**Kick-off: enclosed CO2 laser cutter, 1300 x 900 field**

Sign makers, schools and small metal shops buy from our catalogue. They cut acrylic and plywood most days and thin steel now and then, and have neither the floor nor the budget for two machines. We want one enclosed CNC laser cutter that does both. Plan on 300 a year.

**Cutting**
- Field 1300 x 900 mm, CO2 laser of 150 W. The head must follow the height of bowed steel sheet.
- Material up to 30 mm thick and 45 kg on the bed. Steel of 1 mm with oxygen.
- Traverse of at least 600 mm/s, reached within 60 mm. Cut parts true to ±0.2 mm.
- Sheet 1300 wide must also slide in flat from the front without opening the main cover.

**Room**
- At most 2150 wide, 2050 deep and 1250 high when closed. Nothing may rise above 2200 when it is opened.
- At most 550 kg, and it must roll across a level workshop floor.

**Connections on site**
- 220 V, 50 Hz, 16 A, with a draw of 2000 W including the external air pump and exhaust fan.
- Exhaust hose of 150 mm bore, with a fan of 600 to 800 m³/h.
- Water hose of 8 mm bore to an external chiller. Air and oxygen come in 6 mm tube at up to 6 bar.

**Use and safety**
- One shift, 1500 hours a year, for five years, in dust and fume.
- Users include pupils. The beam must be off whenever someone can reach the work, the beam or the laser without a key or tool.
- The laser wears out, so the customer must be able to change it without taking the machine apart.

**Cost**
Factory cost of 5,500 euros at this volume, without the chiller, pump and fan. We can't pay for large press tools or moulds.

**Design reasoning**

## What the brief loads

- **Motion:** 600 mm/s within 60 mm is 0.6² / (2 × 0.06) = 3 m/s². I estimate gantry and head at 18 kg, so Y needs 55 N plus friction.
- **Bed:** a full sheet of 30 mm acrylic weighs about 42 kg. I design for 500 N.
- **Gas:** 6 bar on the nozzle holder's 30 mm bore is 0.6 × 707 = 424 N.

## Moving the beam, not the sheet

| Choice | Taken | Rejected, and why |
|---|---|---|
| What moves | Mirrors and head over a fixed bed | A moving bed needs 900 + 900 mm, plus 348 for the tube bay: 2148, over the 2050 limit |
| Laser's place | Fixed across the rear | On the gantry, its water and 22 kV lead would flex at every stroke |
| Long axes | Toothed belts | A 16 mm screw of 10 mm lead turns at 3600 rpm; over 1500 mm it whirls below 2000, even with clamped ends |
| Y drive | One motor, both sides joined by a shaft | One-sided: 55 N × 775 mm over blocks 143 apart puts about 300 N sideways on them. Two motors: another motor and driver to pay for |
| Cabinet | 2 mm sheet that carries load, with posts | A full tube frame is about 25 m at 4.4 kg/m: 110 kg more, and 560 in all |

The cost aim also settles on steppers without encoders.

## Belts, rails and their forces

X and Y share one drive. A 1.5 N m stepper turns a 24 to 60 tooth stage, and a 24 tooth pulley pulls the long belt 28.8 mm per motor turn. At 667 mm/s the motor runs at 1390 rpm.

| Axis | Needs | Has |
|---|---|---|
| Y | 55 N | 0.97 × 1.5 × 2.5 / 0.01146 = 317 N peak; 190 N allowed at speed |
| X | 4 kg × 3 = 12 N | the same |
| Z | about 10 N of slide | 200 N rated, 400 N peak, 40 mm/s |

On both axes a 28 mm rail block and a 12 mm plate make 40 mm. With the shaft at 52.5, the belt's lower run lies on that plate, where it is clamped. One bearing block therefore serves all six places.

The worst bearing is on the X drive. The long belt pulls 320 N on one side and the reduction belt about 127 N on the other, so it carries (320 × 32.8 + 127 × 26.2) / 13.8 = 1000 N. At a 5.1 kN rating that gives 130 million turns, or 9500 km.

The gantry is a 70 x 50 aluminium tube. The 37 N head bends it 0.1 mm over 1550. The 16 mm cross shaft and its stubs wind up about 0.1 mm at the left belt under peak force.

## A head that follows steel and holds 6 bar

A Tr8x2 screw moves the lens slide on two 12 mm rails. With the focus ring as drawn, the nozzle travels from 749 to 790, and the blades' tops are at 750, so it can touch off on any sheet. The screw locks itself and needs no brake. A ceramic ring insulates the nozzle, which serves as the height sensor's probe.

Three set screws in a groove hold the nozzle holder against the 424 N: 141 N each, about 20 MPa of shear in a 3 mm tip. The 2 mm lens sees about 1.24 × 0.6 × (8/2)² = 12 MPa. Zinc selenide breaks near 55.

## Bed, scrap and fume

Twenty-nine blades, 4 x 30 at a pitch of 48.5, share the 500 N and sag about 0.6 mm. Scrap falls into a hopper over a drawer. Its front and rear slope 35°. The sides reach only 19°, because the drawer is narrow and the body shallow.

Fume leaves through a grille in the hopper's rear slope and a 150 mm duct, at 13 m/s for 800 m³/h. Air enters the left bay through louvres and 48 slots.

## Front slot and interlocks

The shut lid ends 90 above the sill. A flap folds down onto the blades and leaves about 80 mm, with 1316 between its knobs. Raised, it leans 10° past upright and stays there by its weight.

Switches on flap, lid, tube cover, drawer and water flow lie in series and free the laser supply. The drawer needs one because it pulls out without a key; its switch sits over the opening, and the magnet in the drawer's front. Doors and hatches have key locks.

## What the main pieces are made of

No piece needs a large press tool or a mould; two extrusions need simple dies.

| Pieces | Material | Process and what it asks |
|---|---|---|
| Cabinet panels, hood, hopper, drawer, lid skin | DC01, 1.2 to 2 | Laser, brake, weld, powder coat; bend radius equals thickness |
| Side doors | DC01, 1.5 | Turret punch, for the louvres |
| Flap | DC01, 3 | Laser, drill, tap |
| Posts, bed, rail and optics beams, lid frame, duct | S235 tube | Saw, weld; 6 mm walls where threads go |
| Optics stands and tops | S235, 5 | Laser, fold; slots for alignment |
| Gantry beam, blades | 6063 | Extrude, saw, anodise |
| Bearing blocks, slide, head and mirror blocks, carriage plate, clamps | 6061 | Mill; anodise all but the carriage plate |
| End, head and motor plates, bearing caps | 6061 | Laser; drill and tap where threaded |
| Barrel, focus ring, holder, cone, mirror cells, plugs | 6061 | Turn |
| Nozzle | Copper | Turn |
| Shafts | C45 | Turn and grind; cross shaft cut from bright bar |
| Electrics plate; chain tray and bracket | 5052 | Laser; the latter two folded |
| Panes; tube cradles | Acrylic; acetal | Laser; mill |

Rails, belts, motors, laser, optics, struts, hinges, locks and electrics other than the interlock board are bought.

## Leads and hoses

One drag chain on the right deck feeds the gantry. Two opposed chains feed the head: cables in the left one, gas in the right. The gas tube crosses the rear deck and stays out of the electrics bay. The stop button drops the contactor, which cuts drives, laser and gas valves; the machine must then be homed again.

## Building and servicing it

1. Weld and coat pedestals, body, hood, lid and drawer; bolt body to pedestals.
2. Fit bed and flap, then Y rails, bearing blocks and cross shaft.
3. Lower the gantry on, fit X drive and head, thread the belts.
4. Fit tube and first mirror, then bolt the hood down through its hatches and ports.
5. Fit electrics, lid, tube cover, doors and drawer; align mirrors and test interlocks.

The tube lifts out under the rear cover, whose opening is 1802 wide for a 1650 tube. Split couplings let the cross shaft out when the Y motor's endless belt is changed.

## Check against the brief

- **Field and laser:** met, 1300 x 900 and 150 W.
- **Speed:** 667 mm/s and 55 of 190 N by calculation; to be tested.
- **±0.2 mm; height following; 1 mm steel with oxygen:** to be tested.
- **30 mm material:** met; the lowest fixed part of the head is 36 above the blades.
- **45 kg:** met by calculation; 441 of the 500 N, at 5 MPa in the blades.
- **Front loading:** met, 1316 x 80 for a sheet of 1300 x 30. The flap must close before firing, so a sheet can't be cut while it sticks out.
- **Size:** met, 1914 x 1840 x 1126 closed and 1952 with the lid up, against 2150 x 2050 x 1250 and 2200.
- **Mass:** 450 kg estimated, against 550; to be weighed.
- **Rolling:** met on a level floor, four casters of 150 kg with 113 on each. On an uneven one two could carry 225 kg each, so it must not be rolled there.
- **Supply:** the three supplies are rated 1350 W together, which leaves 650 for losses, pump and fan; to be tested.
- **Hoses and gas tube:** met, with a 150 duct, 8 mm nipples, 6 mm push-fits and 8 bar valves. The pressure that the fan needs for 600 m³/h through the grille has to be worked out.
- **Five years:** the worst bearing lasts 13,000 h at a mean 200 mm/s, against 7500. Belts are to be tested. Dust and fume aren't in that sum: the rail blocks have wipers, but the 6001 bearings must be ordered sealed.
- **Beam off when open:** met for lid, flap, tube cover and drawer, each by its own switch, while that works. One that sticks closed leaves the beam on, so each needs a second switch and a board that compares the two; the model lacks these.
- **Laser change:** met, 1802 of opening for 1650 of tube.
- **Cost:** not costed; the parts list must be priced against the 5,500 euros before release. Shared drives, steppers, one Y motor and folded sheet serve it.

Other weak spots:
- **Missed: a lid that pupils can shut safely.** It needs an estimated 140 N at its lip to start, because its struts pass over centre. Near shut they press it down on any fingers under the lip, so their eyes must move until they bear its weight there instead; places and force have to be worked out, and the lid may then need a catch.
- The flap's weight holds it against about 60 Pa of suction; I estimate 35 at full exhaust.
- The hopper's sides must be brushed down.
- A stepper that loses steps doesn't report it. This stays open: the controller must check against the home switches between jobs, or the motors need encoders.

I haven't drawn the moved struts, the second switches and their board yet, so the model below lacks them. I won't release it until they are in.

design.py (build123d, millimetres) builds the pieces and their assembly, and ends with product, the parts list, where each made piece names the folder of its shop programs. Its other words: bodies: what moves as one, the first standing still; joins: how the copies of a body hold; joints: a tree, each at 0 in the pose drawn; holds_by: the pair that keeps a setting, or hand, or load; stops: copies that meet at the end of a range; loops: pins that close a linkage; couples: gears, screws, belts and cables; cables: drawn only; order: each copy with the way it comes from, and how far; show: about six seconds of the product at work; comes_out: pulls right out; slings: cloth or cord fast to two bodies; carries: the load of its use; yearly: how many are made in a year; spec: the ratings, loads, sizes and flows of such a product; drives: what moves each axis; tools: tool points with their payload; unit: two parts of one bought reducer or screw; tolerances: datums, sizes and fits that matter, by piece. Part 1 of 6:

FILE: design.py
"""Enclosed CO2 laser cutter for metal and non-metal sheet, field 1300 x 900, 150 W tube, height-following head.

x runs to the right, y from the front band to the rear, z up from the floor. The one-off panels of the cabinet
have the cabinet's origin; every other piece has its own.
"""

import math
from functools import cache

from build123d import *


# ---------------------------------------------------------------- sizes: cabinet
SHEET, THIN = 2.0, 1.5  # cabinet; doors and drawer. Each bend's inside radius is one thickness
HALF, DEPTH, TOP = 950, 1760, 1090
MIDDLE = DEPTH / 2
INSIDE = HALF - SHEET
MOUTH = 712  # half the opening between the side housings
SEAM, SILL, SILL_DEPTH = 784, 750, 56
BAND, STEP, STEP_DROP, BELLY, BELLY_FLANGE = 612, 30, 25, 388, 25
FLOOR = BELLY + SHEET
LASER_Z, LASER_X, LASER_Y, LASER_BORE = 985, -865, 1670, 16  # the beam's height, its run along y, the tube's axis
BODY_FRONT = [(STEP, BELLY), (STEP, BAND - STEP_DROP), (0, BAND)]
NOSE = [(0, SEAM), (0, 838), (-30, 1000), (85, TOP)]  # seam, crease, tip, top
CHEEK, LIP, HOOD_FLANGE = 48, 50, 34
HOOD_BOLTS = [(932, y) for y in (100, 880, LASER_Y)]  # at both ends of the hatch and at the port, where a driver reaches them
CAP_Y, CAP_Z, LEG_Y, LEG_Z, LEG_WIDTH, LEG_BASE, LEG_FLANGE = 75, 324, 140, 110, 240, 5, 48
LEG_X = HALF - LEG_WIDTH / 2
LEG_BOLTS = [(u * (LEG_WIDTH / 2 - 34), v) for u in (-1, 1) for v in (-660, -230, 230, 660)]
FOOT_X, FOOT_Y, FOOT_D, FOOT_THREAD = 80, 702, 88, 16  # from the pedestal's middle
CASTER_X, CASTER_Y, CASTER_HOLES, CASTER_HEIGHT, CASTER_WHEEL = 55, 450, (46, 60), 100, 75
POST, POST_YS = (60, 40, 3), (76, 420, MIDDLE, 1340, 1684)
BEAM, BEAM_CORNER = (60, 40, 6), 9  # rail beams and optics beam
BEAM_TOP = SEAM + BEAM[1]
TUBE_CORNER = 6
BULKHEAD_Y, COVER_Y, COVER_HALF, COVER_FOOT, COVER_HINGES = 1412, 1451, 900, 860, (-780, 0, 780)
PORT_Z, PORT, PORT_SCREWS = 940, (104, 180), (80, 156)
GAP = 2  # round doors and lid
EDGE_BREAK, FASTENER_HOLE = 0.3, 25  # on the cut edges that a hand meets; holes up to that size stay square, for what is clinched or clamped in them
CLINCH, WELD_STUD = {3: 4.2, 4: 5.4, 5: 6.4, 6: 8.7}, (6, 12)  # holes for clinch nuts; studs on tubes
COVER_PULLS = [(-400, 930), (400, 930)]

# ---------------------------------------------------------------- sizes: the flap that shuts the pass-through slot; y counts from its hinge
FLAP, FLAP_SHEET, FLAP_Y, FLAP_LEAN = 87, 3, 10.5, 10  # raised, it leans out past centre and ends 2 under the shut lid
FLAP_HINGE, FLAP_LEAVES, FLAP_RISE = (1400, 1), (14, 26), 2.5  # continuous hinge: length and sheet, its two leaves, its axis over the sill
KNUCKLE, KNUCKLE_PIN, KNUCKLE_PITCH = 4.8, 2, 50
FLAP_SCREWS, FLAP_SINK, FLAP_KNOBS = [(x, 20) for x in range(-650, 651, 260)], 6.7, [(-668, 72), (668, 72)]
FLAP_MAGNET, FLAP_SWITCH = (698, 75), (12, 825)  # on the flap; in the right cheek
TALL_MAGNET = (20, 15)  # the flap's: raised, its pole stands abreast of the switch, which the steel cheek screens

# ---------------------------------------------------------------- sizes: doors
DOOR_DEPTH, DOOR_STOP, PEG_INSET = 20, 12, 60
SIDE_DOOR = (162, 1612, 440, 725)  # the openings: y from, y to, z from, z to
LEG_DOOR = (MIDDLE - 366, MIDDLE + 366, 160, 326)
HATCH = (130, 862, 828, 1030)
HATCH_NOSE = [(44, HATCH[2]), (20, 966), (108, HATCH[3])]
SIDE_LATCHES, LEG_LATCHES, HATCH_LATCHES = (-272, 272), (-178, 178), (-36,)  # from the door's middle
LATCH, LATCH_CUT, LATCH_SCREWS, LATCH_DROP = (86, 28, 4), (62, 20), 74, 38
SPINDLE, SPINDLE_U, CAM = 12, -14, (36, 8, 3)
LOUVRE, LOUVRE_PITCH, LOUVRE_COUNT, LOUVRE_Z = (60, 14, 5), (83, 26), (14, 2), 76
USB_PORTS = [(56, 720), (114, 720)]
BUTTON_HOLE = 22.4  # 22 mm control units

# ---------------------------------------------------------------- sizes: bed, hopper, drawer
BED_YS, BED_TOP = (76, 1150), 700  # the two beams under the blades
BLADE, BLADE_COUNT, BLADE_PITCH, BLADE_LENGTH = (4, 30), 29, 48.5, 1110
BLADE_XS = [(k - BLADE_COUNT // 2) * BLADE_PITCH for k in range(BLADE_COUNT)]
CARRIER_HEIGHT, CARRIER_FOOT, CARRIER_SET = 42, 30, 12
CARRIER_STUDS = [k * BLADE_PITCH for k in (-13.5, -4.5, 4.5, 13.5)]
BED_REAR = BED_YS[1] + POST[1] / 2
HOPPER_Y = (BED_YS[0] + POST[1] / 2, BED_YS[1] - POST[1] / 2)
HOPPER_Z, OUTLET_Z, OUTLET_HALF, OUTLET_Y = 690, 495, 160, (380, 850)  # front and rear slope 35 degrees
GRILLE_Y, GRILLE_HOLE, GRILLE_PITCH, GRILLE_RIM = 1035, 10, 12, 8
DUCT, DUCT_WALL, DUCT_Z, DUCT_END = 150, 1.5, 495, DEPTH + 20
INTAKE_AT, INTAKE_SLOT, INTAKE_PITCH, INTAKE_ROWS = (-830, 490), 76, 90, 24  # the exhaust draws fresh air into the left bay through two columns of slots in the rear
DECK_VENT, DECK_VENTS = (80, 240), [(860, y) for y in (250, 560)]  # that air rises through the left deck into the hood
DRAWER_FRONT, DRAWER_PROUD, DRAWER, DRAWER_LENGTH = (400, 120), 12, (360, 84), 860
DRAWER_SWITCH = (140, 492)  # in the front panel, over the drawer's opening and behind its front
RUNNER_FLANGE, RUNNER_PLAY, DRAWER_RIM = 22, 1, 12
RUNNER_HEIGHT, RUNNER_Y = DRAWER[1] + RUNNER_PLAY + 2 * SHEET, 49
FLARE, FLARE_ANGLE, FLARE_ROOT = 12, 15, 3  # three tabs at a runner's mouth catch the tray from 3 aside
PULL, PULL_CUT, PULL_SCREWS = (106, 44, 4), (86, 32), 96

# ---------------------------------------------------------------- sizes: lid
HINGE_Y, HINGE_RISE, LID_OPEN, LID_HALF, LID_HINGES = 918, 7, 66, 709, (-570, 0, 570)
HINGE_LEAF, HINGE_HOLES = (50, 28, 5), (30, 18)
LID_SHEET, HANDLE_HOLES = 1.2, 120  # the lip is drilled for a handle
LID = [(-925, -250), (-943, -250), (-978, -88), (-818, 0), (-GAP, 0)]  # return, lip, nose, kink, rear edge
LID_RAIL, LID_BAR, LID_BAR_Y, LID_CHANNEL = (40, 20, 1.5), (20, 20, 1.5), -790, 45
LID_RAIL_X, LID_TUBE_CORNER = LID_HALF - LID_RAIL[0] / 2, 2.5
WINDOW, WINDOW_X, WINDOW_Y, WINDOW_R = (570, 617), 327, -430, 28
SLOPE_WINDOW, SLOPE_WINDOW_R, WINDOW_RIM, PANE = (1060, 76), 16, 28, 3
WINDOW_STUDS = [(u * (WINDOW[0] + WINDOW_RIM) / 2, v) for u in (-1, 1) for v in (-215, 0, 215)] + [(u, v * (WINDOW[1] + WINDOW_RIM) / 2) for u in (-175, 175) for v in (-1, 1)]
SLOPE_STUDS = [(u, v * (SLOPE_WINDOW[1] + WINDOW_RIM) / 2) for u in (-480, -240, 0, 240, 480) for v in (-1, 1)]
STRUT_EYE, STRUT_TUBE, STRUT_ROD, STRUT_TUBE_LENGTH, PIN, PIN_LENGTH = 10, 18, 8, 222, 8, 12
STRUT_BLOCK = (60, 25, 15)  # spreads the strut's 390 N over the housing's lip
LUG_X = MOUTH - STRUT_BLOCK[2]
STRUT_SET = PIN_LENGTH - STRUT_EYE / 2 - 0.2  # from a lug's face to the strut's axis
STRUT_X = LUG_X - STRUT_SET
LUG, LUG_REACH, REST_Y, REST_WIDTH = 8, 11.5, 150, 64
STRUT_ON_LID, STRUT_ON_HOOD, STRUT_STROKE = (-205, -LID_SHEET - LID_RAIL[1] - LUG_REACH), (456, 1052), 160
COVER_RIB = (30, 290)  # from the tube cover's hinges; it and the deck take the cover's strut
STRUT_ON_COVER, STRUT_ON_DECK = (100, -SHEET - LID_BAR[1] - LUG_REACH), (1612, SEAM + LUG_REACH)
BUFFER = (16, 10)
REST_Z = TOP - LID_SHEET - LID_RAIL[1] - BUFFER[1]
LAMP, LAMP_X, LAMP_Z = (990, 10, 2.5), 40, 1058

# ---------------------------------------------------------------- sizes: axes. y counts from the nozzle on gantry and head
FIELD_X, FIELD_Y, FIELD_Z = (-650, 650), (130, 1030), (749, 790)  # Z's limit switches trip at its ends, so the nozzle can touch off on any sheet
OVERTRAVEL, Z_OVERTRAVEL = 5, 1  # from the field's edge to the buffers
HEAD_X, HEAD_Y, NOZZLE_Z = 142, 465, 766
RAIL, RAIL_PITCH, BLOCK, BLOCK_HOLES = 15, 60, (61.4, 34, 28), 26  # HGR15 rail, HGH15CA block
Y_RAIL_X, Y_RAIL_LENGTH, Y_RAIL_Y, Y_BLOCKS = 775, 1120, 695, (42, 185)
RAIL_BEAM_Y = (10, 1640)
END_PLATE_Z, END_PLATE, END_PLATE_X, END_PLATE_Y = BEAM_TOP + BLOCK[2], 12, (750, 905), (-20, 230)
GANTRY_Z = END_PLATE_Z + END_PLATE
GANTRY, GANTRY_WALLS, GANTRY_HALF, GANTRY_Y = (70, 50), (4, 6), 805, 115
GANTRY_TOP = GANTRY_Z + GANTRY[1]
GANTRY_SECTION = [(*GANTRY, 1.5), (GANTRY[0] - 2 * GANTRY_WALLS[0], GANTRY[1] - 2 * GANTRY_WALLS[1], 2)]  # outside and inside, with their corners
GANTRY_SCREWS = [(x, GANTRY_Y + v) for x in (762, 792) for v in (-20, 20)]
X_RAIL_Y, X_RAIL_LENGTH, X_BLOCKS = 98, 1440, (-31.5, 31.5)
CARRIAGE_Z, CARRIAGE, CARRIAGE_HALF, CARRIAGE_Y = GANTRY_TOP + BLOCK[2], 12, 78, (74, 135)
CARRIAGE_TOP = CARRIAGE_Z + CARRIAGE
BELT_PITCH, BELT_WIDTH, BELT_BACK, PITCH_LINE = 3, 15, 1.4, 0.38  # HTD 3M
SMALL_TEETH, LARGE_TEETH, STAGE_CENTRES, PULLEY_WIDTH, PULLEY_HUB = 24, 60, 70, 16, 9
SMALL_R, LARGE_R = (n * BELT_PITCH / math.pi / 2 - PITCH_LINE for n in (SMALL_TEETH, LARGE_TEETH))
CLAMP, CLAMP_HOLES, X_CLAMPS, Y_CLAMPS, CLAMP_SQUEEZE = (26, 36, 6), 26, (-64, 64), (8, 50), 0.1
BEARING, BEARING_SPACE, BEARING_LIP = (12, 28, 8), 5.8, 2  # 6001
LEAD_IN = 0.5
HOUSING, HOUSING_FOOT, HOUSING_SLOTS, SHAFT_Z = (44, 24, 74), (80, 10), 62, 52.5  # bearing block
CAP, CAP_HOLES, CAP_BORE = 5, 32, 24
BELT_U, STAGE_U = -25, 34  # along the shaft from the block's middle: long belt, reduction belt
SHAFT_START, SHAFT_ENDS, SHAFT_COLLAR, SHAFT_FLAT, FIT = -43, {"idler": 12, "x": 52, "y": 71}, 15, 0.6, 0.02
X_UNIT, Y_UNIT_X, Y_UNIT_YS = 765, 793, (73, 1297)
X_UNIT_Y, Y_BELT_X = X_RAIL_Y - BELT_U, Y_UNIT_X - BELT_U
CENTRE = (2.9, 2.5)  # centre hole of 60 degrees
CROSS_SHAFT, COUPLING = 16, (34, 34)
CROSS_LENGTH = 2 * (Y_UNIT_X - SHAFT_ENDS["y"]) - 2
MOTOR, MOTOR_HOLES, MOTOR_PILOT, MOTOR_SHAFT = (57, 76), 47.14, 38.1, (8, 30)  # NEMA 23
MOTOR_FLANGE, MOTOR_BORE, MOTOR_RELIEF = 6, 5.2, 12  # plain holes, with room for a nut behind each
TENSION = 6  # length of the tensioning slots
CHAIN, CHAIN_WALL, CHAIN_R, CHAIN_LINK, CHAIN_TAB, CHAIN_HOLES = (27, 20), 1.5, 40, 25, 14, 18
CHAIN_RISE, CHAIN_PIN = 2 * CHAIN_R, (6, 8)  # the end links' pins: diameter, and how far they lie in
X_CHAIN_Y, X_CHAIN_FIXED, X_CHAIN_MOVING, X_CHAIN_LOOP = 193, 50, 34, 390
Y_CHAIN_X, Y_CHAIN_FIXED, Y_CHAIN_MOVING, Y_CHAIN_LOOP = 884, 590, -10, 272
TRAY_HALF, TRAY_Y, TRAY_DROP, TRAY_SCREWS = 720, 212, 26, (-680, -340, 0, 340, 680)
SENSOR, SENSOR_HOLES, SENSOR_SLOT = (36, 18, 18), [(-27, -5.25), (-27, 5.25)], 2  # inductive block sensor; its slots set the trip point
SENSOR_TRIP, SENSOR_GAP = 4, 2  # it trips so far from steel; a flag passes so near
FLAG, FLAG_STEP, FLAG_HOLES, FLAG_ROOM = (26, 18, 19), 13, (-5, 5), 14  # a steel flag passes over the X and Y sensors

# ---------------------------------------------------------------- sizes: head and optics
HEAD_PLATE, HEAD_HALF, HEAD_PLATE_Z = 8, 63, (790, 968)
HEAD_FACE = CARRIAGE_Y[0] - HEAD_PLATE
X_SENSOR, Y_SENSOR = (FIELD_X[0] - OVERTRAVEL - HEAD_HALF - FLAG_ROOM, 896), (-764, FIELD_Y[1] + OVERTRAVEL + END_PLATE_Y[1] + FLAG_ROOM)
HEAD_SCREWS, HEAD_DOWELS = ([(u * x, CARRIAGE_Z + CARRIAGE / 2) for u in (-1, 1)] for x in (55, X_BLOCKS[1]))
DOWEL, DOWEL_DEPTH = (5, 16), 10
Z_RAIL, Z_RAIL_X, Z_RAIL_Z, Z_RAIL_PITCH = (95, 12, 8), 48, 872.5, 25  # MGN12 rail
Z_BLOCK, Z_BLOCK_HOLES = (34.7, 27, 13), (15, 20)  # MGN12C block
SLIDE_Z, SHELF, EAR, EAR_X, SHELF_REAR = (855, 890), 12, 9, (20, 66), 64
SHELF_Z = SLIDE_Z[1] - SHELF
PAD, PAD_XS = (12, 18, 16), (-35, 22)  # steel targets: one stands on the slide, one lies under it, so both sensors are 11 or more from the rails
Z_SENSORS = [(-38, SLIDE_Z[1] + PAD[2] + FIELD_Z[1] - NOZZLE_Z + SENSOR_TRIP, -1), (PAD_XS[1], SLIDE_Z[0] - PAD[0] + FIELD_Z[0] - NOZZLE_Z - SENSOR_TRIP, 1)]  # x, height of the face, the way it looks
STOP_SCREW, STOP_HEAD = (6, 8), 10  # the slide's lower stop is the head of a cap screw
Z_STOP = (-18, SHELF_Z + FIELD_Z[0] - Z_OVERTRAVEL - NOZZLE_Z - STOP_HEAD / 2)
Z_MOTOR, Z_MOTOR_HOLES, Z_MOTOR_PILOT, SCREW_Y, LEAD_SCREW, LEAD = (42, 48), 31, 22, 54, (8, 130), 2  # NEMA 17, Tr8x2
NUT, NUT_HOLES = (22, 3.5, 10, 11.5), 16
TOWER, TOWER_Z, MOTOR_Z, MOTOR_SHELF = 56, (920, 1020), 980, 76
TOWER_SCREWS = [(u * 21, z) for u in (-1, 1) for z in (929, 960)]
BARREL, NECK, NECK_TOP, BARREL_Z, BARREL_BORE, BARREL_SCREWS = 56, 38, 943, 842, 24, 47
SPIGOT, SPIGOT_Z, SPIGOT_SEAL_Z, PILOT, PILOT_Z = 30, 816, 821, 42, 828
GRIP, GRIP_Z, GRIP_ANGLES = (39, 5), 833, (-90, 30, 150)  # three set screws stand in this groove against the gas's 420 N
FOCUS_THREAD, FOCUS_THREAD_Z, FOCUS_BAND, FOCUS_LOCK_Z, FLANGE_Z = 34, (836, 853), 44, 860, 869  # M34 x 1 on the barrel
FOCUS_RISE = 5  # the focus ring lifts the nozzle so far toward the lens, or lowers it by 2: the focus lies from 6 below the tip to 1 above it
LENS, FOCUS, LENS_SEAL, APERTURE, RING_THREAD = (20, 2), 63.5, 1.2, 16, 22
LENS_Z = NOZZLE_Z - 1 + FOCUS
HOLDER_Z, GAS_Z, CONE_THREAD = 798, 810, 20
GAS_FLAT, GAS_FLAT_TOP = BARREL / 2 - 1, GAS_Z + 6  # the elbow's gasket seals on this flat
CONE, CONE_Z, CONE_BAND, CERAMIC, CERAMIC_THREAD = 40, 784, 8, (20, 7), 12
NOZZLE, NOZZLE_THREAD, NOZZLE_BORE, TAG = 15, 8, (5, 1.5), (19, 0.5)
NOZZLE_FLATS, NOZZLE_BAND = 13, 5  # for a spanner
AMPLIFIER, AMPLIFIER_YS = (32, 44, 22), (11.5, 31.5)  # its screws; it stands back from the focus ring's knurl
MIRROR, MIRROR_SET, MIRROR_BLOCK = (25, 3), 16, 56  # the mount's face lies 16 behind the mirror
CELL, CELL_STALK, CELL_Z, CELL_CIRCLE, CELL_LIP, PLUG_THREAD = 54, 32, (19, 26), 44, 1.2, 27
ADJUSTERS, PULLERS, SPRING = (0, 120, 240), (60, 180, 300), (5.5, 0.8, 8, 11)  # spring: outside, wire, fitted, free
STAND, STAND_WIDTH, STAND_WEB, STAND_FOOT, STAND_HOLES = 5, 44, 25, 42, 14
STAND_HEIGHT = LASER_Z - MIRROR_BLOCK / 2 - GANTRY_Z
STAND_FEET, STAND_CLAMPS = ([(u * 11, v) for u in (-1, 1)] for v in (STAND_WEB + 28, 55))
STAND_SHIFT, STAND_LIFT, STAND_LAP = 5, 10, 15  # the slots that set tube and mirrors sideways and in height; the webs run on so far past their screws
TUBE, TUBE_X, CRADLE_XS, CRADLE, STRAP, STRAP_SCREW = (80, 1650), -790, (-400, 470), (44, 80, 43), (30, 3), 14
STRAP_PULL, STRAP_SLOT = 1, 8  # a strap is pulled down on the glass along its slots, then screwed tight
OPTICS_BEAM_HALF, RISER_X = 895, (-895, -785)

# ---------------------------------------------------------------- sizes: electrics and services
PLATE_X, PLATE, PLATE_Y, PLATE_Z = MOUTH + 2 * SHEET + POST[0], 5, (190, 1590), (455, 710)
PLATE_STUDS = [(y, z) for y in POST_YS[1:4] for z in (465, 700)]
EAR_T = 3  # mounting ears of the cased units
UNITS = {  # size along y and z, height off the plate; where the copies sit
    "Motion controller": ((180, 110, 35), [(295, 640)]),
    "Height controller": ((145, 100, 35), [(295, 515)]),
    "Stepper driver": ((34, 100, 75), [(480, 642), (535, 642)]),
    "Z driver": ((34, 100, 75), [(590, 642)]),
    "Motor supply": ((215, 115, 50), [(740, 640)]),
    "Control supply": ((129, 97, 30), [(740, 515)]),
    "Mains filter": ((70, 50, 35), [(1130, 505)]),
    "Laser supply": ((320, 190, 95), [(1400, 582)]),
}
PLUG, PLUG_PITCH, PLUG_RECESS = (11, 11.6, 15), 12, 8  # pluggable terminals
PLUGS = {"Motion controller": range(-6, 7), "Height controller": range(-5, 6), "Stepper driver": range(-2, 3), "Z driver": range(-2, 3), "Laser supply": range(-11, -4)}
MOTOR_SOCKET = (16, 9, 8)
DIN_RAIL, DIN_AT, DIN_SCREWS = (220, 35, 7.5), (1030, 640), 200
BOARD, BOARD_AT, BOARD_HOLES, STANDOFF = (140, 84, 1.6), (540, 510), (130, 74), 12
BOARD_PLUGS = {"lid": (-46, 32), "cover": (-18, 32), "flow": (18, 32), "supply": (46, 32), "laser": (-46, -32), "controller": (-18, -32), "valves": (18, -32), "lamp": (46, -32)}
BOARD_SCREWS, BOARD_CORNER = [(k * BOARD_HOLES[0] / 2, s * BOARD_HOLES[1] / 2) for k in (-1, 0, 1) for s in (-1, 1)], 2
STANDOFFS = [(BOARD_AT[0] + u, BOARD_AT[1] + v) for u, v in BOARD_SCREWS]
SERVICE, SERVICE_AT, SERVICE_RIM = (440, 160), (440, 490), 15
WATER_PORTS, GAS_PORTS, VALVE_AT, GAUGE_AT, FLOW_AT = [(-175, -40), (-90, -40)], [(30, -42), (90, -42)], (60, 22), (170, 0), (-75, 35)
INLET_AT, INLET_SCREWS, SOCKET_AT, SOCKET_SCREWS, EARTH_AT = (885, 550), 42, (850, 700), 120, (805, 450)
FAN, FAN_AT, FAN_HOLES, FAN_BORE, FAN_SLOT = (92, 25), (885, 460), 82.5, 4.3, (4, 6.5)
BONDS = {"deck": (835, 1470), "floor": (880, 1150), "bulkhead": (800, 1000), "housing": (920, 900), "cover": (760, 1500), "door": (300, 40), "hatch": (300, 60)}  # earth studs
CLIP, WORK_EARTH = (58, 13, 8), (330, 725)  # the clip that earths metal sheet for the height sensor is parked on the stud of its lead
HANGER, HANGER_X, BAY_HANGERS, HOOD_HANGERS = (34, 72), 907, (180, 420, 860, 1200, 1480), (400, 800, 1200)
DECK_HOLES = {"chain": (884, 690), "console": (852, 44), "motor": (895, 1372), "tube": (850, 1540), "cover": (850, 1726)}
WALL_HOLE, BULKHEAD_HOLE, HOSE_HOLES, GAS_HOLE, GROMMET = (1600, 740), (880, 900), [(200, 1560), (320, 1560)], (600, 1350), (36, 28)
STOP_AT, KEY_AT, START_AT, METER_AT = (845, 279), (770, 190), (893, 195), (850, 135)
PANEL, PANEL_GLASS, SCREEN, SCREEN_GLASS, SCREEN_AT = (206, 132, 8), (154, 86), (132, 96, 6), (95, 54), (820, 919)
METER, METER_SCREWS = (64, 56, 48.5), [(-26.25, -15), (26.25, -15)]  # 85C1
NOTICE, NOTICE_BREAK, BEZEL_RIM = (116, 82, 0.5), 0.2, 14

# ---------------------------------------------------------------- sketches
X, Y, Z = Vector(1, 0, 0), Vector(0, 1, 0), Vector(0, 0, 1)
SIDES = (-1, 1)
CLEAR = {3: 3.4, 4: 4.5, 5: 5.5, 6: 6.6}  # clearance holes
PITCH = {3: 0.5, 4: 0.7, 5: 0.8, 6: 1, 8: 1.25, 12: 1.75, 16: 2}


def level(z):
    return Plane.XY.offset(z)


def across(x):
    """Sketches in y and z; they extrude toward +x."""
    return Plane.YZ.offset(x)


def facing(y):
    """Sketches in x and z; they extrude toward -y."""
    return Plane.XZ.offset(-y)


def grid(width, height, u=0, v=0):
    return [(u + a * width / 2, v + b * height / 2) for a in SIDES for b in SIDES]


def polar(r, angles):
    return [(r * math.cos(math.radians(a)), r * math.sin(math.radians(a))) for a in angles]


def outline(plane, points):
    """A closed outline; a third number rounds that corner."""
    area = sum(a[0] * b[1] - a[1] * b[0] for a, b in zip(points, [*points[1:], points[0]]))
    with BuildSketch() as sketch:
        Polygon(*[p[:2] for p in (points if area > 0 else points[::-1])], align=None)
        for u, v, r in (p for p in points if len(p) == 3 and p[2]):
            fillet(sketch.vertices().sort_by_distance((u, v, 0))[0], r)
    return plane * sketch.sketch


def span(plane, u0, u1, v0, v1, r=0):
    return outline(plane, [(u0, v0, r), (u1, v0, r), (u1, v1, r), (u0, v1, r)])


def pads(plane, width, height, points=((0, 0),), r=0):
    with BuildSketch() as sketch:
        with Locations(*points):
            RectangleRounded(width, height, r) if r else Rectangle(width, height)
    return plane * sketch.sketch


def discs(plane, d, points=((0, 0),)):
    with BuildSketch() as sketch:
        with Locations(*points):
            Circle(d / 2)
    return plane * sketch.sketch


def slots(plane, d, travel, points, angle=0):
    with BuildSketch() as sketch:
        with Locations(*points):
            SlotCenterToCenter(travel, d, rotation=angle)
    return plane * sketch.sketch


def hexagon(plane, flats):
    with BuildSketch() as sketch:
        RegularPolygon(flats / 2, 6, major_radius=False)
    return plane * sketch.sketch


def hollow(plane, width, height, wall, r):
    """The section of a rectangular tube."""
    with BuildSketch() as sketch:
        RectangleRounded(width, height, r)
        RectangleRounded(width - 2 * wall, height - 2 * wall, r - wall, mode=Mode.SUBTRACT)
    return plane * sketch.sketch


def ring(plane, outside, bore):
    with BuildSketch() as sketch:
        Circle(outside / 2)
        Circle(bore / 2, mode=Mode.SUBTRACT)
    return plane * sketch.sketch


def faces_of(path, t, r=None):
    """Both faces of a sheet folded along path, with the metal on its right: corners with their radii."""
    r, ways = r or t, [(Vector(*b) - Vector(*a)).normalized() for a, b in zip(path, path[1:])]
    left, right = [], []
    for p, a, b in zip(path, [ways[0], *ways], [*ways, ways[-1]]):
        shift, turn = (a + b).cross(Z) * (t / (1 + a.dot(b))), a.cross(b).Z
        radii = (0, 0) if abs(turn) < 1e-9 else (r, r + t) if turn > 0 else (r + t, r)
        left.append((*p, radii[0]))
        right.append((p[0] + shift.X, p[1] + shift.Y, radii[1]))
    return left, right


def folded(plane, path, t, r=None):
    """The section of that folded sheet."""
    left, right = faces_of(path, t, r)
    return outline(plane, left + right[::-1])


def turned(points):
    """Half the section of a round piece, from (diameter, z) points."""
    return outline(Plane.XZ, [(p[0] / 2, *p[1:]) for p in points])


def rearward(points):
    """The same profile at the rear of the cabinet."""
    return [(DEPTH - p[0], *p[1:]) for p in points[::-1]]


def cut(sketch, depth):
    """Cuts from the sketch's plane: along its normal, or against it if depth is negative."""
    extrude(sketch, amount=depth, mode=Mode.SUBTRACT)


def pierce(sketch, reach=6):
    extrude(sketch, amount=reach, both=True, mode=Mode.SUBTRACT)


def tap(plane, d, points, depth):
    """Blind tapped holes into the face at plane: the thread, and the core drill's run beyond it."""
    cut(discs(plane, d, points), -depth)
    cut(discs(plane, d - PITCH[d], points), -depth - 3 * PITCH[d])


def lead_in(plane, d, at=(0, 0)):
    """Chamfers the mouth of a bore that opens in that plane."""
    add(plane * Pos(*at) * revolve(turned([(0, -LEAD_IN), (d, -LEAD_IN), (d + 2 * LEAD_IN, 0), (d, LEAD_IN), (0, LEAD_IN)]), Axis.Z, mode=Mode.PRIVATE), mode=Mode.SUBTRACT)


def brushed(blank, least=2 * SHEET):
    """The sheet with its cut edges broken on both faces, from that length on; a pan's flanges end against each other, and these ends stay square."""
    # The flat blank passes through a deburring brush before it is folded, and that pass has no program
    with BuildPart() as part:
        add(blank)
        owners = {}
        for face in part.faces():
            for edge in face.edges():
                owners.setdefault(edge, []).append(face)
        skin, rim = list(part.faces().sort_by(SortBy.AREA)[-2:]), []
        for face in skin:
            for edge in face.edges():
                other = next((f for f in owners[edge] if not f.is_same(face)), face)
                if face.normal_at(edge @ 0.5).dot(other.normal_at(edge @ 0.5)) < 0.9999:
                    rim.append(edge)
                elif other not in skin:
                    skin.append(other)
        chamfer([edge for edge in rim if edge.length > (math.pi * FASTENER_HOLE if edge.is_closed else least)], EDGE_BREAK)
    return part.part


def along(a, b, plane=Plane.YZ):
    """The plane midway along a leg of a profile in y and z, with its normal out of the sheet."""
    a, b = Vector(0, *a), Vector(0, *b)
    return Plane((a + b) / 2, x_dir=X, z_dir=X.cross(b - a))


NOSE_FACE, NOSE_SLOPE, LID_SLOPE = along(*NOSE[1:3]), along(*NOSE[2:4]), along(*LID[2:4])
HOUSING_X = (MOUTH + HALF) / 2
SCREEN_ON_FACE = (SCREEN_AT[0], SCREEN_AT[1] - NOSE_FACE.origin.Z)
NOSE_INSIDE = faces_of(NOSE, SHEET)[1]
NOSE_END = NOSE_INSIDE[-1][0]
REAR_FACE = DEPTH - STEP


def rail_holes(length, pitch):
    count = int((length - 20) // pitch) + 1
    return [(k - (count - 1) / 2) * pitch for k in range(count)]


def hinge_holes(xs, y, leaf):
    return [(x + u * HINGE_HOLES[0] / 2, y + leaf * HINGE_HOLES[1]) for x in xs for u in SIDES]


def bezel_holes(size, u=0, v=0):
    return grid(size[0] - BEZEL_RIM + 2, size[1] - 2 * BEZEL_RIM - 16, u, v)


def chain_holes(u, v, lengthwise=True):
    return [(u, v + s * CHAIN_HOLES / 2) if lengthwise else (u + s * CHAIN_HOLES / 2, v) for s in SIDES]


def apart(pitch, u=0, v=0):
    return [(u + s * pitch / 2, v) for s in SIDES]


def ear_holes(size, u=0, v=0):
    """Upright units have an ear above and below, the others at both ends."""
    if size[0] < size[1]:
        return [(u, v + s * (size[1] / 2 + 6)) for s in SIDES]
    return [(u + s * (size[0] / 2 + 6), v + s * (size[1] / 2 - 10)) for s in SIDES]


# ---------------------------------------------------------------- body: one weldment
def floor_sheet():
    edge = STEP + BELLY_FLANGE
    with BuildPart() as part:
        extrude(span(level(BELLY), -INSIDE, INSIDE, edge, DEPTH - edge), amount=SHEET)
        pierce(discs(level(BELLY), 8, [(s * LEG_X + u, MIDDLE + v) for s in SIDES for u, v in LEG_BOLTS]))
        pierce(discs(level(BELLY), 4, [BONDS["floor"]]))
    return part.part


@cache
def make_floor():
    return brushed(floor_sheet())


def front_panel():
    notch = DRAWER[0] / 2 + RUNNER_PLAY + SHEET + 1
    with BuildPart() as part:
        extrude(folded(across(0), [(STEP + BELLY_FLANGE, BELLY), *BODY_FRONT, (0, SEAM)], SHEET), amount=INSIDE, both=True)
        pierce(span(facing(0), -MOUTH, MOUTH, SILL - 3 * SHEET, SEAM))
        extrude(folded(across(0), [(0, SILL - 20), (0, SILL), (SILL_DEPTH, SILL)], SHEET), amount=MOUTH - SHEET, both=True)
        pierce(span(facing(STEP), -notch, notch, BELLY - 10, FLOOR + RUNNER_HEIGHT + 2, 2), BELLY_FLANGE + 1)
        pierce(discs(facing(STEP), 8.4, [DRAWER_SWITCH]))
    return part.part


@cache
def make_front_panel():
    return brushed(front_panel())


def rear_panel():
    with BuildPart() as part:
        extrude(folded(across(0), rearward([(STEP + BELLY_FLANGE, BELLY), *BODY_FRONT, (0, SEAM)]), SHEET), amount=INSIDE, both=True)
        lower, upper = facing(REAR_FACE), facing(DEPTH)
        pierce(discs(lower, DUCT + 0.2, [(0, DUCT_Z)]))
        pierce(pads(lower, SERVICE[0] - 2 * SERVICE_RIM, SERVICE[1] - 2 * SERVICE_RIM, [SERVICE_AT], 5))
        pierce(discs(lower, CLINCH[4], grid(SERVICE[0] - SERVICE_RIM, SERVICE[1] - SERVICE_RIM, *SERVICE_AT)))
        pierce(pads(lower, 33, 25, [INLET_AT], 2))  # IEC 60320 C20 inlet
        pierce(discs(lower, CLINCH[3], apart(INLET_SCREWS, *INLET_AT)))
        pierce(discs(lower, 6, grid(FAN_HOLES, FAN_HOLES, *FAN_AT)))
        for v in rail_holes(FAN[0] + 8, FAN_SLOT[1]):  # the fan's guard
            pierce(slots(lower, FAN_SLOT[0], 2 * math.floor(math.sqrt((FAN[0] / 2 - 4) ** 2 - v**2)), [(FAN_AT[0], FAN_AT[1] + v)]))
        rows = [INTAKE_AT[1] + (k - (INTAKE_ROWS - 1) / 2) * FAN_SLOT[1] for k in range(INTAKE_ROWS)]
        pierce(slots(lower, FAN_SLOT[0], INTAKE_SLOT, [p for z in rows for p in apart(INTAKE_PITCH, INTAKE_AT[0], z)]))
        pierce(discs(lower, 6, [EARTH_AT]))
        pierce(pads(upper, 104, 54, [SOCKET_AT], 3))
        pierce(discs(upper, CLINCH[4], apart(SOCKET_SCREWS, *SOCKET_AT)))
    return part.part


@cache
def make_rear_panel():
    return brushed(rear_panel())


def side_panel(ports):
    front = [(*p, r) for p, r in zip(BODY_FRONT, (2 * SHEET, SHEET, 2 * SHEET))] + [(0, SEAM)]
    with BuildPart() as part:
        extrude(outline(across(0), front + rearward(front)), amount=SHEET)
        pierce(span(across(0), *SIDE_DOOR, 1))
        if ports:
            pierce(discs(across(0), BUTTON_HOLE, ports))
    return part.part


@cache
def make_left_side_panel():
    return brushed(side_panel([]))


@cache
def make_right_side_panel():
    return brushed(side_panel(USB_PORTS))


DECK_NUTS = chain_holes(Y_CHAIN_X, Y_CHAIN_FIXED + CHAIN_TAB / 2, False)


def bay_wall(side):
    """The wall between hopper and side bay; its top flange is the deck under the housing."""
    step = [(-1, BELLY), (STEP + 2 * SHEET, BELLY), (STEP + 2 * SHEET, FLOOR), (STEP + SHEET, FLOOR + SHEET), (STEP + SHEET, BAND - STEP_DROP + 2), (SHEET, BAND + 2), (-1, BAND + 2)]
    with BuildPart() as part:
        extrude(folded(facing(MIDDLE), [(MOUTH, FLOOR), (MOUTH, SEAM), (INSIDE, SEAM)], SHEET), amount=MIDDLE - SHEET, both=True)
        pierce(outline(across(MOUTH), step))
        pierce(outline(across(MOUTH), rearward(step)))
        pierce(discs(level(SEAM), CLINCH[6], HOOD_BOLTS))
        if side > 0:  # cable ways and the fixed end of the Y chain
            pierce(discs(level(SEAM), GROMMET[0], list(DECK_HOLES.values())))
            pierce(discs(across(MOUTH), GROMMET[0], [WALL_HOLE]))
            pierce(discs(level(SEAM), CLINCH[3], DECK_NUTS))
            pierce(discs(level(SEAM), 4, [BONDS["deck"]]))
        else:
            pierce(pads(level(SEAM), *DECK_VENT, DECK_VENTS, 10))
            mirror(about=Plane.YZ, mode=Mode.REPLACE)
    return part.part


@cache
def make_left_bay_wall():
    return bay_wall(-1)


@cache
def make_right_bay_wall():
    return bay_wall(1)


@cache
def make_rear_deck():
    with BuildPart() as part:
        extrude(folded(across(0), [(BED_REAR, BED_TOP - 30), (BED_REAR, SEAM), (DEPTH - SHEET, SEAM)], SHEET), amount=MOUTH, both=True)
        pierce(discs(level(SEAM), GROMMET[0], [*HOSE_HOLES, GAS_HOLE]))
    return part.part


@cache
def make_post():
    with BuildPart() as part:
        extrude(hollow(level(0), *POST, TUBE_CORNER), amount=SEAM - SHEET - FLOOR)
    return part.part


@cache
def make_bed_beam():
    with BuildPart() as part:
        extrude(hollow(across(0), POST[1], POST[0], POST[2], TUBE_CORNER), amount=MOUTH, both=True)
    return part.part


def rail_beam(side):
    """Its rail is shimmed level when it is fitted."""
    top = level(BEAM[1] / 2)
    with BuildPart() as part:
        extrude(hollow(facing(RAIL_BEAM_Y[1]), *BEAM, BEAM_CORNER), amount=RAIL_BEAM_Y[1] - RAIL_BEAM_Y[0])
        pierce(discs(top, 4, [(0, Y_RAIL_Y + v) for v in rail_holes(Y_RAIL_LENGTH, RAIL_PITCH)]), 8)
        pierce(discs(top, 6, [(side * (Y_UNIT_X - Y_RAIL_X), y + s * HOUSING_SLOTS / 2) for y in Y_UNIT_YS for s in SIDES]), 8)
        if side < 0:
            pierce(discs(top, 3, [(Y_SENSOR[0] + Y_RAIL_X + v, Y_SENSOR[1] - u) for u, v in SENSOR_HOLES]), 8)
    return part.part


@cache
def make_left_rail_beam():
    return rail_beam(-1)


@cache
def make_right_rail_beam():
    return rail_beam(1)


def optics_tube(x0, x1, stands):
    with BuildPart() as part:
        extrude(hollow(across(x0), *BEAM, BEAM_CORNER), amount=x1 - x0)
        pierce(discs(level(BEAM[1] / 2), 6, [(x + v, u) for x in stands for u, v in STAND_FEET]), 8)
    return part.part


@cache
def make_optics_beam():
    return optics_tube(-OPTICS_BEAM_HALF, OPTICS_BEAM_HALF, CRADLE_XS)


@cache
def make_riser():
    return optics_tube(RISER_X[0] - LASER_X, RISER_X[1] - LASER_X, [0])


def hopper_corners():
    """Mouth and outlet of the funnel, front left first. The mouth stands in by what the sheets lean out below it."""
    drop = HOPPER_Z - OUTLET_Z
    lean = lambda run: THIN * math.sin(math.atan2(drop, run)) + 0.05
    x, y0, y1 = MOUTH - lean(MOUTH - OUTLET_HALF), HOPPER_Y[0] + lean(OUTLET_Y[0] - HOPPER_Y[0]), HOPPER_Y[1] - lean(HOPPER_Y[1] - OUTLET_Y[1])
    mouth = [Vector(u * x, y, HOPPER_Z) for u, y in ((-1, y0), (1, y0), (1, y1), (-1, y1))]
    outlet = [Vector(u * OUTLET_HALF, OUTLET_Y[k], OUTLET_Z) for u, k in ((-1, 0), (1, 0), (1, 1), (-1, 1))]
    return mouth, outlet


def hopper_plane(k):
    """The inner face of the front (0), right (1), rear (2) or left (3) plate."""
    mouth, outlet = hopper_corners()
    a, b = mouth[k], mouth[(k + 1) % 4]
    return Plane((a + b) / 2, x_dir=b - a, z_dir=(b - a).cross(outlet[k] - a))


def hopper_plate(k):
    mouth, outlet = hopper_corners()
    corners = [hopper_plane(k).to_local_coords(p) for p in (mouth[k], mouth[(k + 1) % 4], outlet[(k + 1) % 4], outlet[k])]
    with BuildPart() as part:
        extrude(outline(level(0), [(p.X, p.Y) for p in corners]), amount=-THIN)
        if k == 2:
            rows = [((i + j % 2 / 2) * GRILLE_PITCH, j * GRILLE_PITCH * math.sin(math.radians(60))) for i in range(-6, 6) for j in range(-6, 7)]
            pierce(discs(level(0), GRILLE_HOLE, [(u, GRILLE_V + v) for u, v in rows if math.hypot(u, v) < DUCT / 2 - GRILLE_RIM]))
    return part.part


GRILLE_V = (GRILLE_Y - hopper_plane(2).origin.Y) / hopper_plane(2).y_dir.Y
DUCT_START, DUCT_WAY = hopper_plane(2).from_local_coords((0, GRILLE_V, -THIN)), -hopper_plane(2).z_dir
NECK_LENGTH = (DUCT_Z - DUCT_START.Z) / DUCT_WAY.Z
DUCT_KNEE, DUCT_MITRE = DUCT_START + DUCT_WAY * NECK_LENGTH, DUCT_WAY.get_angle(Y) / 2


@cache
def make_hopper_front():
    return hopper_plate(0)


@cache
def make_hopper_right():
    return hopper_plate(1)


@cache
def make_hopper_rear():
    return hopper_plate(2)


@cache
def make_hopper_left():
    return hopper_plate(3)


def duct(length, spigot=False):
    """Along z from the mitre at the knee."""
    with BuildPart() as part:
        extrude(ring(level(-DUCT), DUCT, DUCT - 2 * DUCT_WALL), amount=DUCT + length)
        split(bisect_by=Plane.XY.rotated((DUCT_MITRE, 0, 0)))
        if spigot:  # the hose's end is deburred by hand, inside and out, with no program
            chamfer(part.faces().sort_by(Axis.Z)[-1].edges(), EDGE_BREAK)
    return part.part


@cache
def make_duct_neck():
    return duct(NECK_LENGTH)


@cache
def make_duct_pipe():
    return duct(DUCT_END - DUCT_KNEE.Y, spigot=True)


@cache
def make_runner():
    """Origin halfway up its web, behind the flared mouth; it is turned over for the right side."""
    half, corner, (run, out) = RUNNER_HEIGHT / 2, 2 * SHEET + 1, polar(FLARE, [FLARE_ANGLE])[0]
    with BuildPart() as part:
        extrude(folded(across(corner), [(-FLARE_ROOT - run, half + out), (-FLARE_ROOT, half), (0, half)], SHEET), amount=RUNNER_FLANGE - corner)
        mirror(about=Plane.XY)
        extrude(folded(level(0), [(-out, -FLARE_ROOT - run), (0, -FLARE_ROOT), (0, 0)], SHEET), amount=half - corner, both=True)
        extrude(folded(facing(0), [(RUNNER_FLANGE, -half), (0, -half), (0, half), (RUNNER_FLANGE, half)], SHEET), amount=-DRAWER_LENGTH)
    return part.part


def door_frame(opening):
    """An angle behind the wall along a door's opening: x runs along it, y into the opening, z outward."""
    half, rear = (opening[1] - opening[0]) / 2, -DOOR_DEPTH - SHEET
    with BuildPart() as part:
        extrude(folded(across(0), [(DOOR_STOP - SHEET, rear), (-SHEET, rear), (-SHEET, -SHEET)], SHEET), amount=half, both=True)
        pierce(discs(facing(0), 6, [(s * (half - PEG_INSET), -DOOR_DEPTH / 2) for s in SIDES]))
    return part.part


@cache
def make_long_door_frame():
    return door_frame(SIDE_DOOR)


@cache
def make_short_door_frame():
    return door_frame(LEG_DOOR)


# ---------------------------------------------------------------- pedestals: origin under the middle, the door toward +x
LEG_END = [(CAP_Y - MIDDLE, BELLY), (CAP_Y - MIDDLE, CAP_Z), (LEG_Y - MIDDLE, CAP_Z), (LEG_Y - MIDDLE, LEG_Z + LEG_BASE)][::-1]
CASTER_NUTS = [p for s in SIDES for p in grid(*CASTER_HOLES, CASTER_X, s * CASTER_Y)]


def pedestal_base():
    with BuildPart() as part:
        extrude(pads(level(0), LEG_WIDTH, DEPTH - 2 * LEG_Y), amount=LEG_BASE)
        pierce(discs(level(0), FOOT_THREAD + 1, [(FOOT_X, s * FOOT_Y) for s in SIDES]))
        pierce(discs(level(0), CLINCH[6], CASTER_NUTS))
    return part.part


@cache
def make_pedestal_base():
    return brushed(pedestal_base())


def pedestal_wall(door):
    x, end = LEG_WIDTH / 2, faces_of(LEG_END, SHEET)[1]
    end = [*end[:-1], (end[-1][0], BELLY - 10)]
    with BuildPart() as part:
        extrude(outline(across(x), end + [(-p[0], *p[1:]) for p in end[::-1]]), amount=-SHEET)
        extrude(folded(facing(0), [(x - LEG_FLANGE, BELLY), (x, BELLY), (x, BELLY - 10)], SHEET), amount=end[-1][0], both=True)
        pierce(discs(level(BELLY), CLINCH[6], [p for p in LEG_BOLTS if p[0] > 0]))
        if door:
            pierce(span(across(x), LEG_DOOR[0] - MIDDLE, LEG_DOOR[1] - MIDDLE, *LEG_DOOR[2:], 1))
    return part.part


@cache
def make_pedestal_outer_wall():
    return brushed(pedestal_wall(True))


@cache
def make_pedestal_inner_wall():
    return brushed(pedestal_wall(False))


def pedestal_end():
    with BuildPart() as part:
        extrude(folded(across(0), LEG_END, SHEET), amount=LEG_WIDTH / 2, both=True)
    return part.part


@cache
def make_pedestal_end():
    return brushed(pedestal_end())


# ---------------------------------------------------------------- hood: one weldment, bolted on the decks
def hatch_outline(inset=0):
    corners = [(HATCH[1], HATCH[2]), *HATCH_NOSE, (HATCH[1], HATCH[3]), (HATCH[1], HATCH[2]), HATCH_NOSE[0]]
    return [p[:2] for p in faces_of(corners, inset or 1e-9)[1][1:-1]]


def housing(side):
    low, high = SEAM + 10, TOP - 2 * SHEET
    tip, top = Vector(*NOSE_INSIDE[2][:2]), Vector(*NOSE_INSIDE[3][:2])
    eave = tip + (top - tip) * ((high - tip.Y) / (top.Y - tip.Y))
    with BuildPart() as part:
        extrude(outline(across(HALF), [(SHEET, low), *NOSE_INSIDE[1:3], (eave.X, high), (DEPTH, high), (DEPTH, low)]), amount=-SHEET)
        extrude(folded(facing(DEPTH), [(HALF, low), (HALF, SEAM), (HALF - HOOD_FLANGE, SEAM)], SHEET), amount=DEPTH - SHEET)
        extrude(folded(facing(DEPTH), [(MOUTH, TOP - LIP), (MOUTH, TOP), (HALF, TOP), (HALF, TOP - 10)], SHEET), amount=DEPTH - NOSE_END)
        cut(span(level(TOP), MOUTH - 1, COVER_HALF + 1, COVER_Y - 1, DEPTH), -LIP)
        pierce(outline(across(HALF), [(*p, 1) for p in hatch_outline()]))
        pierce(pads(across(HALF), PORT[0] - 40, PORT[1] - 40, [(LASER_Y, PORT_Z)], 15))  # for a longer tube
        pierce(discs(across(HALF), CLINCH[4], grid(*PORT_SCREWS, LASER_Y, PORT_Z)))
        pierce(discs(level(SEAM), 8, HOOD_BOLTS))
        pierce(discs(level(TOP), CLINCH[5], hinge_holes(COVER_HINGES[2:], COVER_Y, -1)))
        if side > 0:
            pierce(discs(level(TOP), BUTTON_HOLE, [STOP_AT, KEY_AT, START_AT]))
            pierce(discs(level(TOP), METER[2] + 1, [METER_AT]))
            pierce(discs(level(TOP), CLEAR[3], [(METER_AT[0] + u, METER_AT[1] + v) for u, v in METER_SCREWS]))
            pierce(discs(across(HALF), 4, [BONDS["housing"]]))
        else:
            mirror(about=Plane.YZ, mode=Mode.REPLACE)
    return part.part


@cache
def make_left_housing():
    return brushed(housing(-1))


@cache
def make_right_housing():
    return brushed(housing(1))


NOSE_SCREENS = [(NOSE_SLOPE, PANEL, (0, 0)), (NOSE_FACE, SCREEN, (SCREEN_ON_FACE[0] - HOUSING_X, SCREEN_ON_FACE[1]))]


def nose(screens):
    with BuildPart() as part:
        extrude(folded(across(0), NOSE, SHEET), amount=(HALF - MOUTH) / 2, both=True)
        for plane, size, at in screens:
            pierce(pads(plane, size[0] - 2 * BEZEL_RIM + 1, size[1] - 2 * BEZEL_RIM + 1, [at], 1), SHEET + 1)
            pierce(discs(plane, CLEAR[3], bezel_holes(size, *at)), SHEET + 1)
    return part.part


@cache
def make_left_nose():
    return brushed(nose([]))


@cache
def make_right_nose():
    return brushed(nose(NOSE_SCREENS))


def cheek():
    with BuildPart() as part:
        extrude(outline(across(0), [*NOSE_INSIDE, (NOSE_END, TOP - LIP), (NOSE[2][0] + CHEEK + 6, NOSE[2][1] - 12, 10), (CHEEK, NOSE[1][1]), (CHEEK, SEAM)]), amount=SHEET)
        pierce(discs(across(0), 8.4, [FLAP_SWITCH]))
    return part.part


@cache
def make_cheek():
    return brushed(cheek())


def top_panel():
    with BuildPart() as part:
        extrude(folded(across(0), [(HINGE_Y + GAP, TOP - LIP), (HINGE_Y + GAP, TOP), (COVER_Y - 1, TOP)], SHEET), amount=MOUTH, both=True)
        pierce(discs(level(TOP), CLINCH[5], hinge_holes(LID_HINGES, HINGE_Y, 1) + hinge_holes(COVER_HINGES[1:2], COVER_Y, -1)))
    return part.part


@cache
def make_top_panel():
    return brushed(top_panel())


def hood_section():
    """What fills the hood from side to side: clear of its bottom flanges, with the bends' radius at the corners."""
    right = [(HALF - HOOD_FLANGE - 1, SEAM), (HALF - HOOD_FLANGE - 1, SEAM + SHEET), (INSIDE, SEAM + SHEET, SHEET), (INSIDE, TOP - SHEET, SHEET)]
    return right + [(-p[0], *p[1:]) for p in right[::-1]]


@cache
def make_bulkhead():
    wall = facing(BULKHEAD_Y)
    with BuildPart() as part:
        extrude(outline(wall, hood_section()), amount=-SHEET)
        pierce(pads(wall, BEAM[0] + 3, 2 * BEAM[1] + 3, [(s * Y_RAIL_X, SEAM) for s in SIDES]))
        pierce(pads(wall, 6, 2 * LIP, [(s * (MOUTH + SHEET), TOP - 1) for s in SIDES]))
        pierce(discs(wall, 30, [(LASER_X, LASER_Z)]))
        pierce(discs(wall, GROMMET[0], [BULKHEAD_HOLE]))
        pierce(discs(wall, 4, [BONDS["bulkhead"]]))
    return part.part

COVER_SWITCH = (860, DEPTH - 17)


def hood_rear():
    with BuildPart() as part:
        extrude(outline(facing(DEPTH), hood_section()), amount=SHEET)
        pierce(span(facing(DEPTH), -COVER_HALF - 1, COVER_HALF + 1, COVER_FOOT - 3 * SHEET, TOP))
        extrude(folded(across(0), [(DEPTH - 30, COVER_FOOT), (DEPTH, COVER_FOOT), (DEPTH, COVER_FOOT - 20)], SHEET), amount=COVER_HALF - 1, both=True)
        pierce(discs(level(COVER_FOOT), 8.4, [COVER_SWITCH]))
    return part.part


@cache
def make_hood_rear():
    return brushed(hood_rear())


@cache
def make_lid_rest():
    """Carries a buffer and the lid switch."""
    with BuildPart() as part:
        extrude(folded(facing(0), [(-34, 0), (0, 0), (0, TOP - LIP - REST_Z)], 3), amount=REST_WIDTH / 2, both=True)
        pierce(discs(level(0), CLEAR[4], [(LID_RAIL_X - MOUTH, -16)]))
        pierce(discs(level(0), 8.4, [(LID_RAIL_X - MOUTH, 16)]))
    return part.part


@cache
def make_strut_block():
    """Origin on the pin's axis, in the face that is welded on."""
    with BuildPart() as part:
        extrude(pads(level(0), *STRUT_BLOCK[:2]), amount=STRUT_BLOCK[2])
        cut(discs(level(0), 6), STRUT_BLOCK[2])
    return part.part


@cache
def make_port_cover():
    with BuildPart() as part:
        extrude(pads(level(0), *PORT, r=18), amount=THIN)
        pierce(discs(level(0), CLEAR[4], grid(*PORT_SCREWS)))
    return part.part


@cache
def make_notice_plate():
    with BuildPart() as part:
        extrude(pads(level(0), *NOTICE[:2], r=2), amount=NOTICE[2])
        chamfer(part.edges().group_by(Axis.Z)[-1], NOTICE_BREAK)  # brushed on its face, with no program
    return part.part


def cover_sheet():
    """Origin on the top face, under the hinges' axis."""
    rear, foot = DEPTH - COVER_Y, COVER_FOOT - TOP
    with BuildPart() as part:
        extrude(folded(across(0), [(1, -20), (1, 0), (rear, 0), (rear, foot), (rear - 30, foot)], SHEET), amount=COVER_HALF - 1, both=True)
        pierce(discs(level(0), CLINCH[5], hinge_holes(COVER_HINGES, 0, 1)))
        pierce(discs(level(0), 4, [(BONDS["cover"][0], BONDS["cover"][1] - COVER_Y)]))
        pierce(discs(level(foot), 16, [(COVER_SWITCH[0], COVER_SWITCH[1] - COVER_Y)]))  # the switch looks through it at the magnet
        pierce(pads(facing(rear), *PULL_CUT, [(x, z - TOP) for x, z in COVER_PULLS], 2))
        pierce(discs(facing(rear), CLEAR[3], [p for x, z in COVER_PULLS for p in apart(PULL_SCREWS, x, z - TOP)]))
    return part.part


@cache
def make_tube_cover():
    return brushed(cover_sheet())


# ---------------------------------------------------------------- flap: origin on its hinge's axis. It is drawn folded down on the blades, for sheet to pass through
FLAP_FACE = FLAP_RISE + FLAP_SHEET
FLAP_HEEL = (FLAP_RISE - FLAP_FACE * math.sin(math.radians(FLAP_LEAN))) / math.cos(math.radians(FLAP_LEAN))  # it stands on the sill when the flap is raised
FLAP_TILT = 2 * math.degrees(math.atan2(FLAP_RISE, FLAP))
FLAP_UP = FLAP_TILT + 90 + FLAP_LEAN


def flap_plate():
    with BuildPart() as part:
        extrude(span(level(FLAP_RISE), -LID_HALF, LID_HALF, -FLAP_HEEL, FLAP, 2), amount=FLAP_SHEET)
        pierce(discs(level(FLAP_RISE), 4, FLAP_KNOBS))
        with Locations(level(FLAP_FACE)), Locations(*FLAP_SCREWS):
            CounterSinkHole(CLEAR[3] / 2, FLAP_SINK / 2, counter_sink_angle=90)
    return part.part


@cache
def make_flap():
    return brushed(flap_plate())


# ---------------------------------------------------------------- doors: origin on the outer face at the opening's lower edge, z outward
def latch_holes(points):
    return [(u + s * LATCH_SCREWS / 2, v) for u, v in points for s in SIDES]


def door_size(opening):
    """Half its length and its height; it stands on the frame."""
    return (opening[1] - opening[0]) / 2 - GAP, opening[3] - opening[2] - GAP


def latch_spots(opening, latches):
    return [(u, door_size(opening)[1] - LATCH_DROP) for u in latches]


def louvre_spots():
    return [((i - (LOUVRE_COUNT[0] - 1) / 2) * LOUVRE_PITCH[0], LOUVRE_Z + (j - 0.5) * LOUVRE_PITCH[1]) for j in range(LOUVRE_COUNT[1]) for i in range(LOUVRE_COUNT[0])]


def louvre(drop):
    """A hood that is open downward, on the face z = -drop."""
    length, width, height = LOUVRE
    with BuildPart() as part:
        loft([outline(facing(-width / 2), [(-length / 2, -drop), (length / 2, -drop), (length / 2 - height, height - drop), (height - length / 2, height - drop)]),
              outline(facing(width / 2), [(-length / 2, -drop), (length / 2, -drop), (length / 2 - 0.01, 0.01 - drop), (0.01 - length / 2, 0.01 - drop)])], ruled=True)
        if not drop:  # the brush takes the edge off its lip
            chamfer(part.faces().sort_by(Axis.Y)[0].edges().sort_by(Axis.Z)[1:], EDGE_BREAK)
    return part.part


def door(opening, latches, nosed=0, earth=None):
    half, height = door_size(opening)
    bend, back = 2 * THIN, -DOOR_DEPTH
    with BuildPart() as part:
        extrude(folded(across(0), [(0, back + SHEET), (0, 0), (height, 0), (height, back)], THIN), amount=half - bend, both=True)
        for s in (1,) if nosed else SIDES:
            extrude(folded(facing(bend), [(s * (half - 20), 0), (s * half, 0), (s * half, back)][::s], THIN), amount=2 * bend - height)
        if nosed:  # the hatch follows the housing's nose
            middle = (opening[0] + opening[1]) / 2
            tip = [(y - middle, min(max(z - opening[2], bend), height - bend), 2) for y, z in hatch_outline(GAP)[:3]]
            extrude(outline(level(0), [(0, bend), *tip, (0, height - bend)]), amount=-THIN)
            pierce(pads(level(0), THIN, THIN, [(bend - half - THIN / 2, v) for v in (bend, height - bend)]))  # reliefs where the bends end
        pierce(pads(level(0), *LATCH_CUT, latch_spots(opening, latches), 2))
        pierce(discs(level(0), CLEAR[3], latch_holes(latch_spots(opening, latches))))
        pierce(discs(facing(0), 4, [(s * (half + GAP - PEG_INSET), -DOOR_DEPTH / 2) for s in SIDES]))  # pegs
        if earth:  # a flush stud under the coat
            pierce(discs(level(0), 4, [earth]))
        if nosed < 0:
            mirror(about=Plane.YZ, mode=Mode.REPLACE)
    return part.part


@cache
def make_side_door():
    with BuildPart() as part:
        add(brushed(door(SIDE_DOOR, SIDE_LATCHES, earth=BONDS["door"]), DOOR_DEPTH))
        with Locations(*louvre_spots()):
            add(louvre(0))
            add(louvre(THIN), mode=Mode.SUBTRACT)
    return part.part


@cache
def make_pedestal_door():
    return brushed(door(LEG_DOOR, LEG_LATCHES), DOOR_DEPTH)


@cache
def make_left_hatch():
    return brushed(door(HATCH, HATCH_LATCHES, nosed=-1), DOOR_DEPTH)


@cache
def make_right_hatch():
    return brushed(door(HATCH, HATCH_LATCHES, nosed=1, earth=BONDS["hatch"]), DOOR_DEPTH)


# ---------------------------------------------------------------- bed and drawer
@cache
def make_blade_carrier():
    with BuildPart() as part:
        extrude(folded(across(0), [(CARRIER_FOOT, 0), (0, 0), (0, CARRIER_HEIGHT)], SHEET), amount=MOUTH - 4, both=True)
        pierce(pads(facing(0), BLADE[0] + 0.4, BLADE[1], [(x, SILL - BED_TOP - BLADE[1] / 2) for x in BLADE_XS]))
        pierce(discs(level(0), 8, [(x, CARRIER_SET + 8) for x in CARRIER_STUDS]))
    return part.part


BLADE_SECTION = [(-BLADE[0] / 2, 0), (BLADE[0] / 2, 0), (BLADE[0] / 2, BLADE[1] - 7), (0.6, BLADE[1]), (-0.6, BLADE[1]), (-BLADE[0] / 2, BLADE[1] - 7)]


@cache
def make_blade():
    with BuildPart() as part:
        extrude(outline(facing(0), BLADE_SECTION), amount=BLADE_LENGTH / 2, both=True)
    return part.part


def drawer_tray():
    """Origin at the front of its underside; its turned-in rims run on the runners' flats."""
    half, height, bend = DRAWER[0] / 2, DRAWER[1], 2 * THIN
    with BuildPart() as part:
        extrude(folded(facing(0), [(half - DRAWER_RIM, height), (half, height), (half, 0), (-half, 0), (-half, height), (DRAWER_RIM - half, height)], THIN), amount=bend - DRAWER_LENGTH)
        extrude(folded(across(0), [(DRAWER_LENGTH, height), (DRAWER_LENGTH, 0), (DRAWER_LENGTH - 20, 0)], THIN), amount=half - bend, both=True)
    return part.part


@cache
def make_drawer_tray():
    return brushed(drawer_tray(), DRAWER[1])
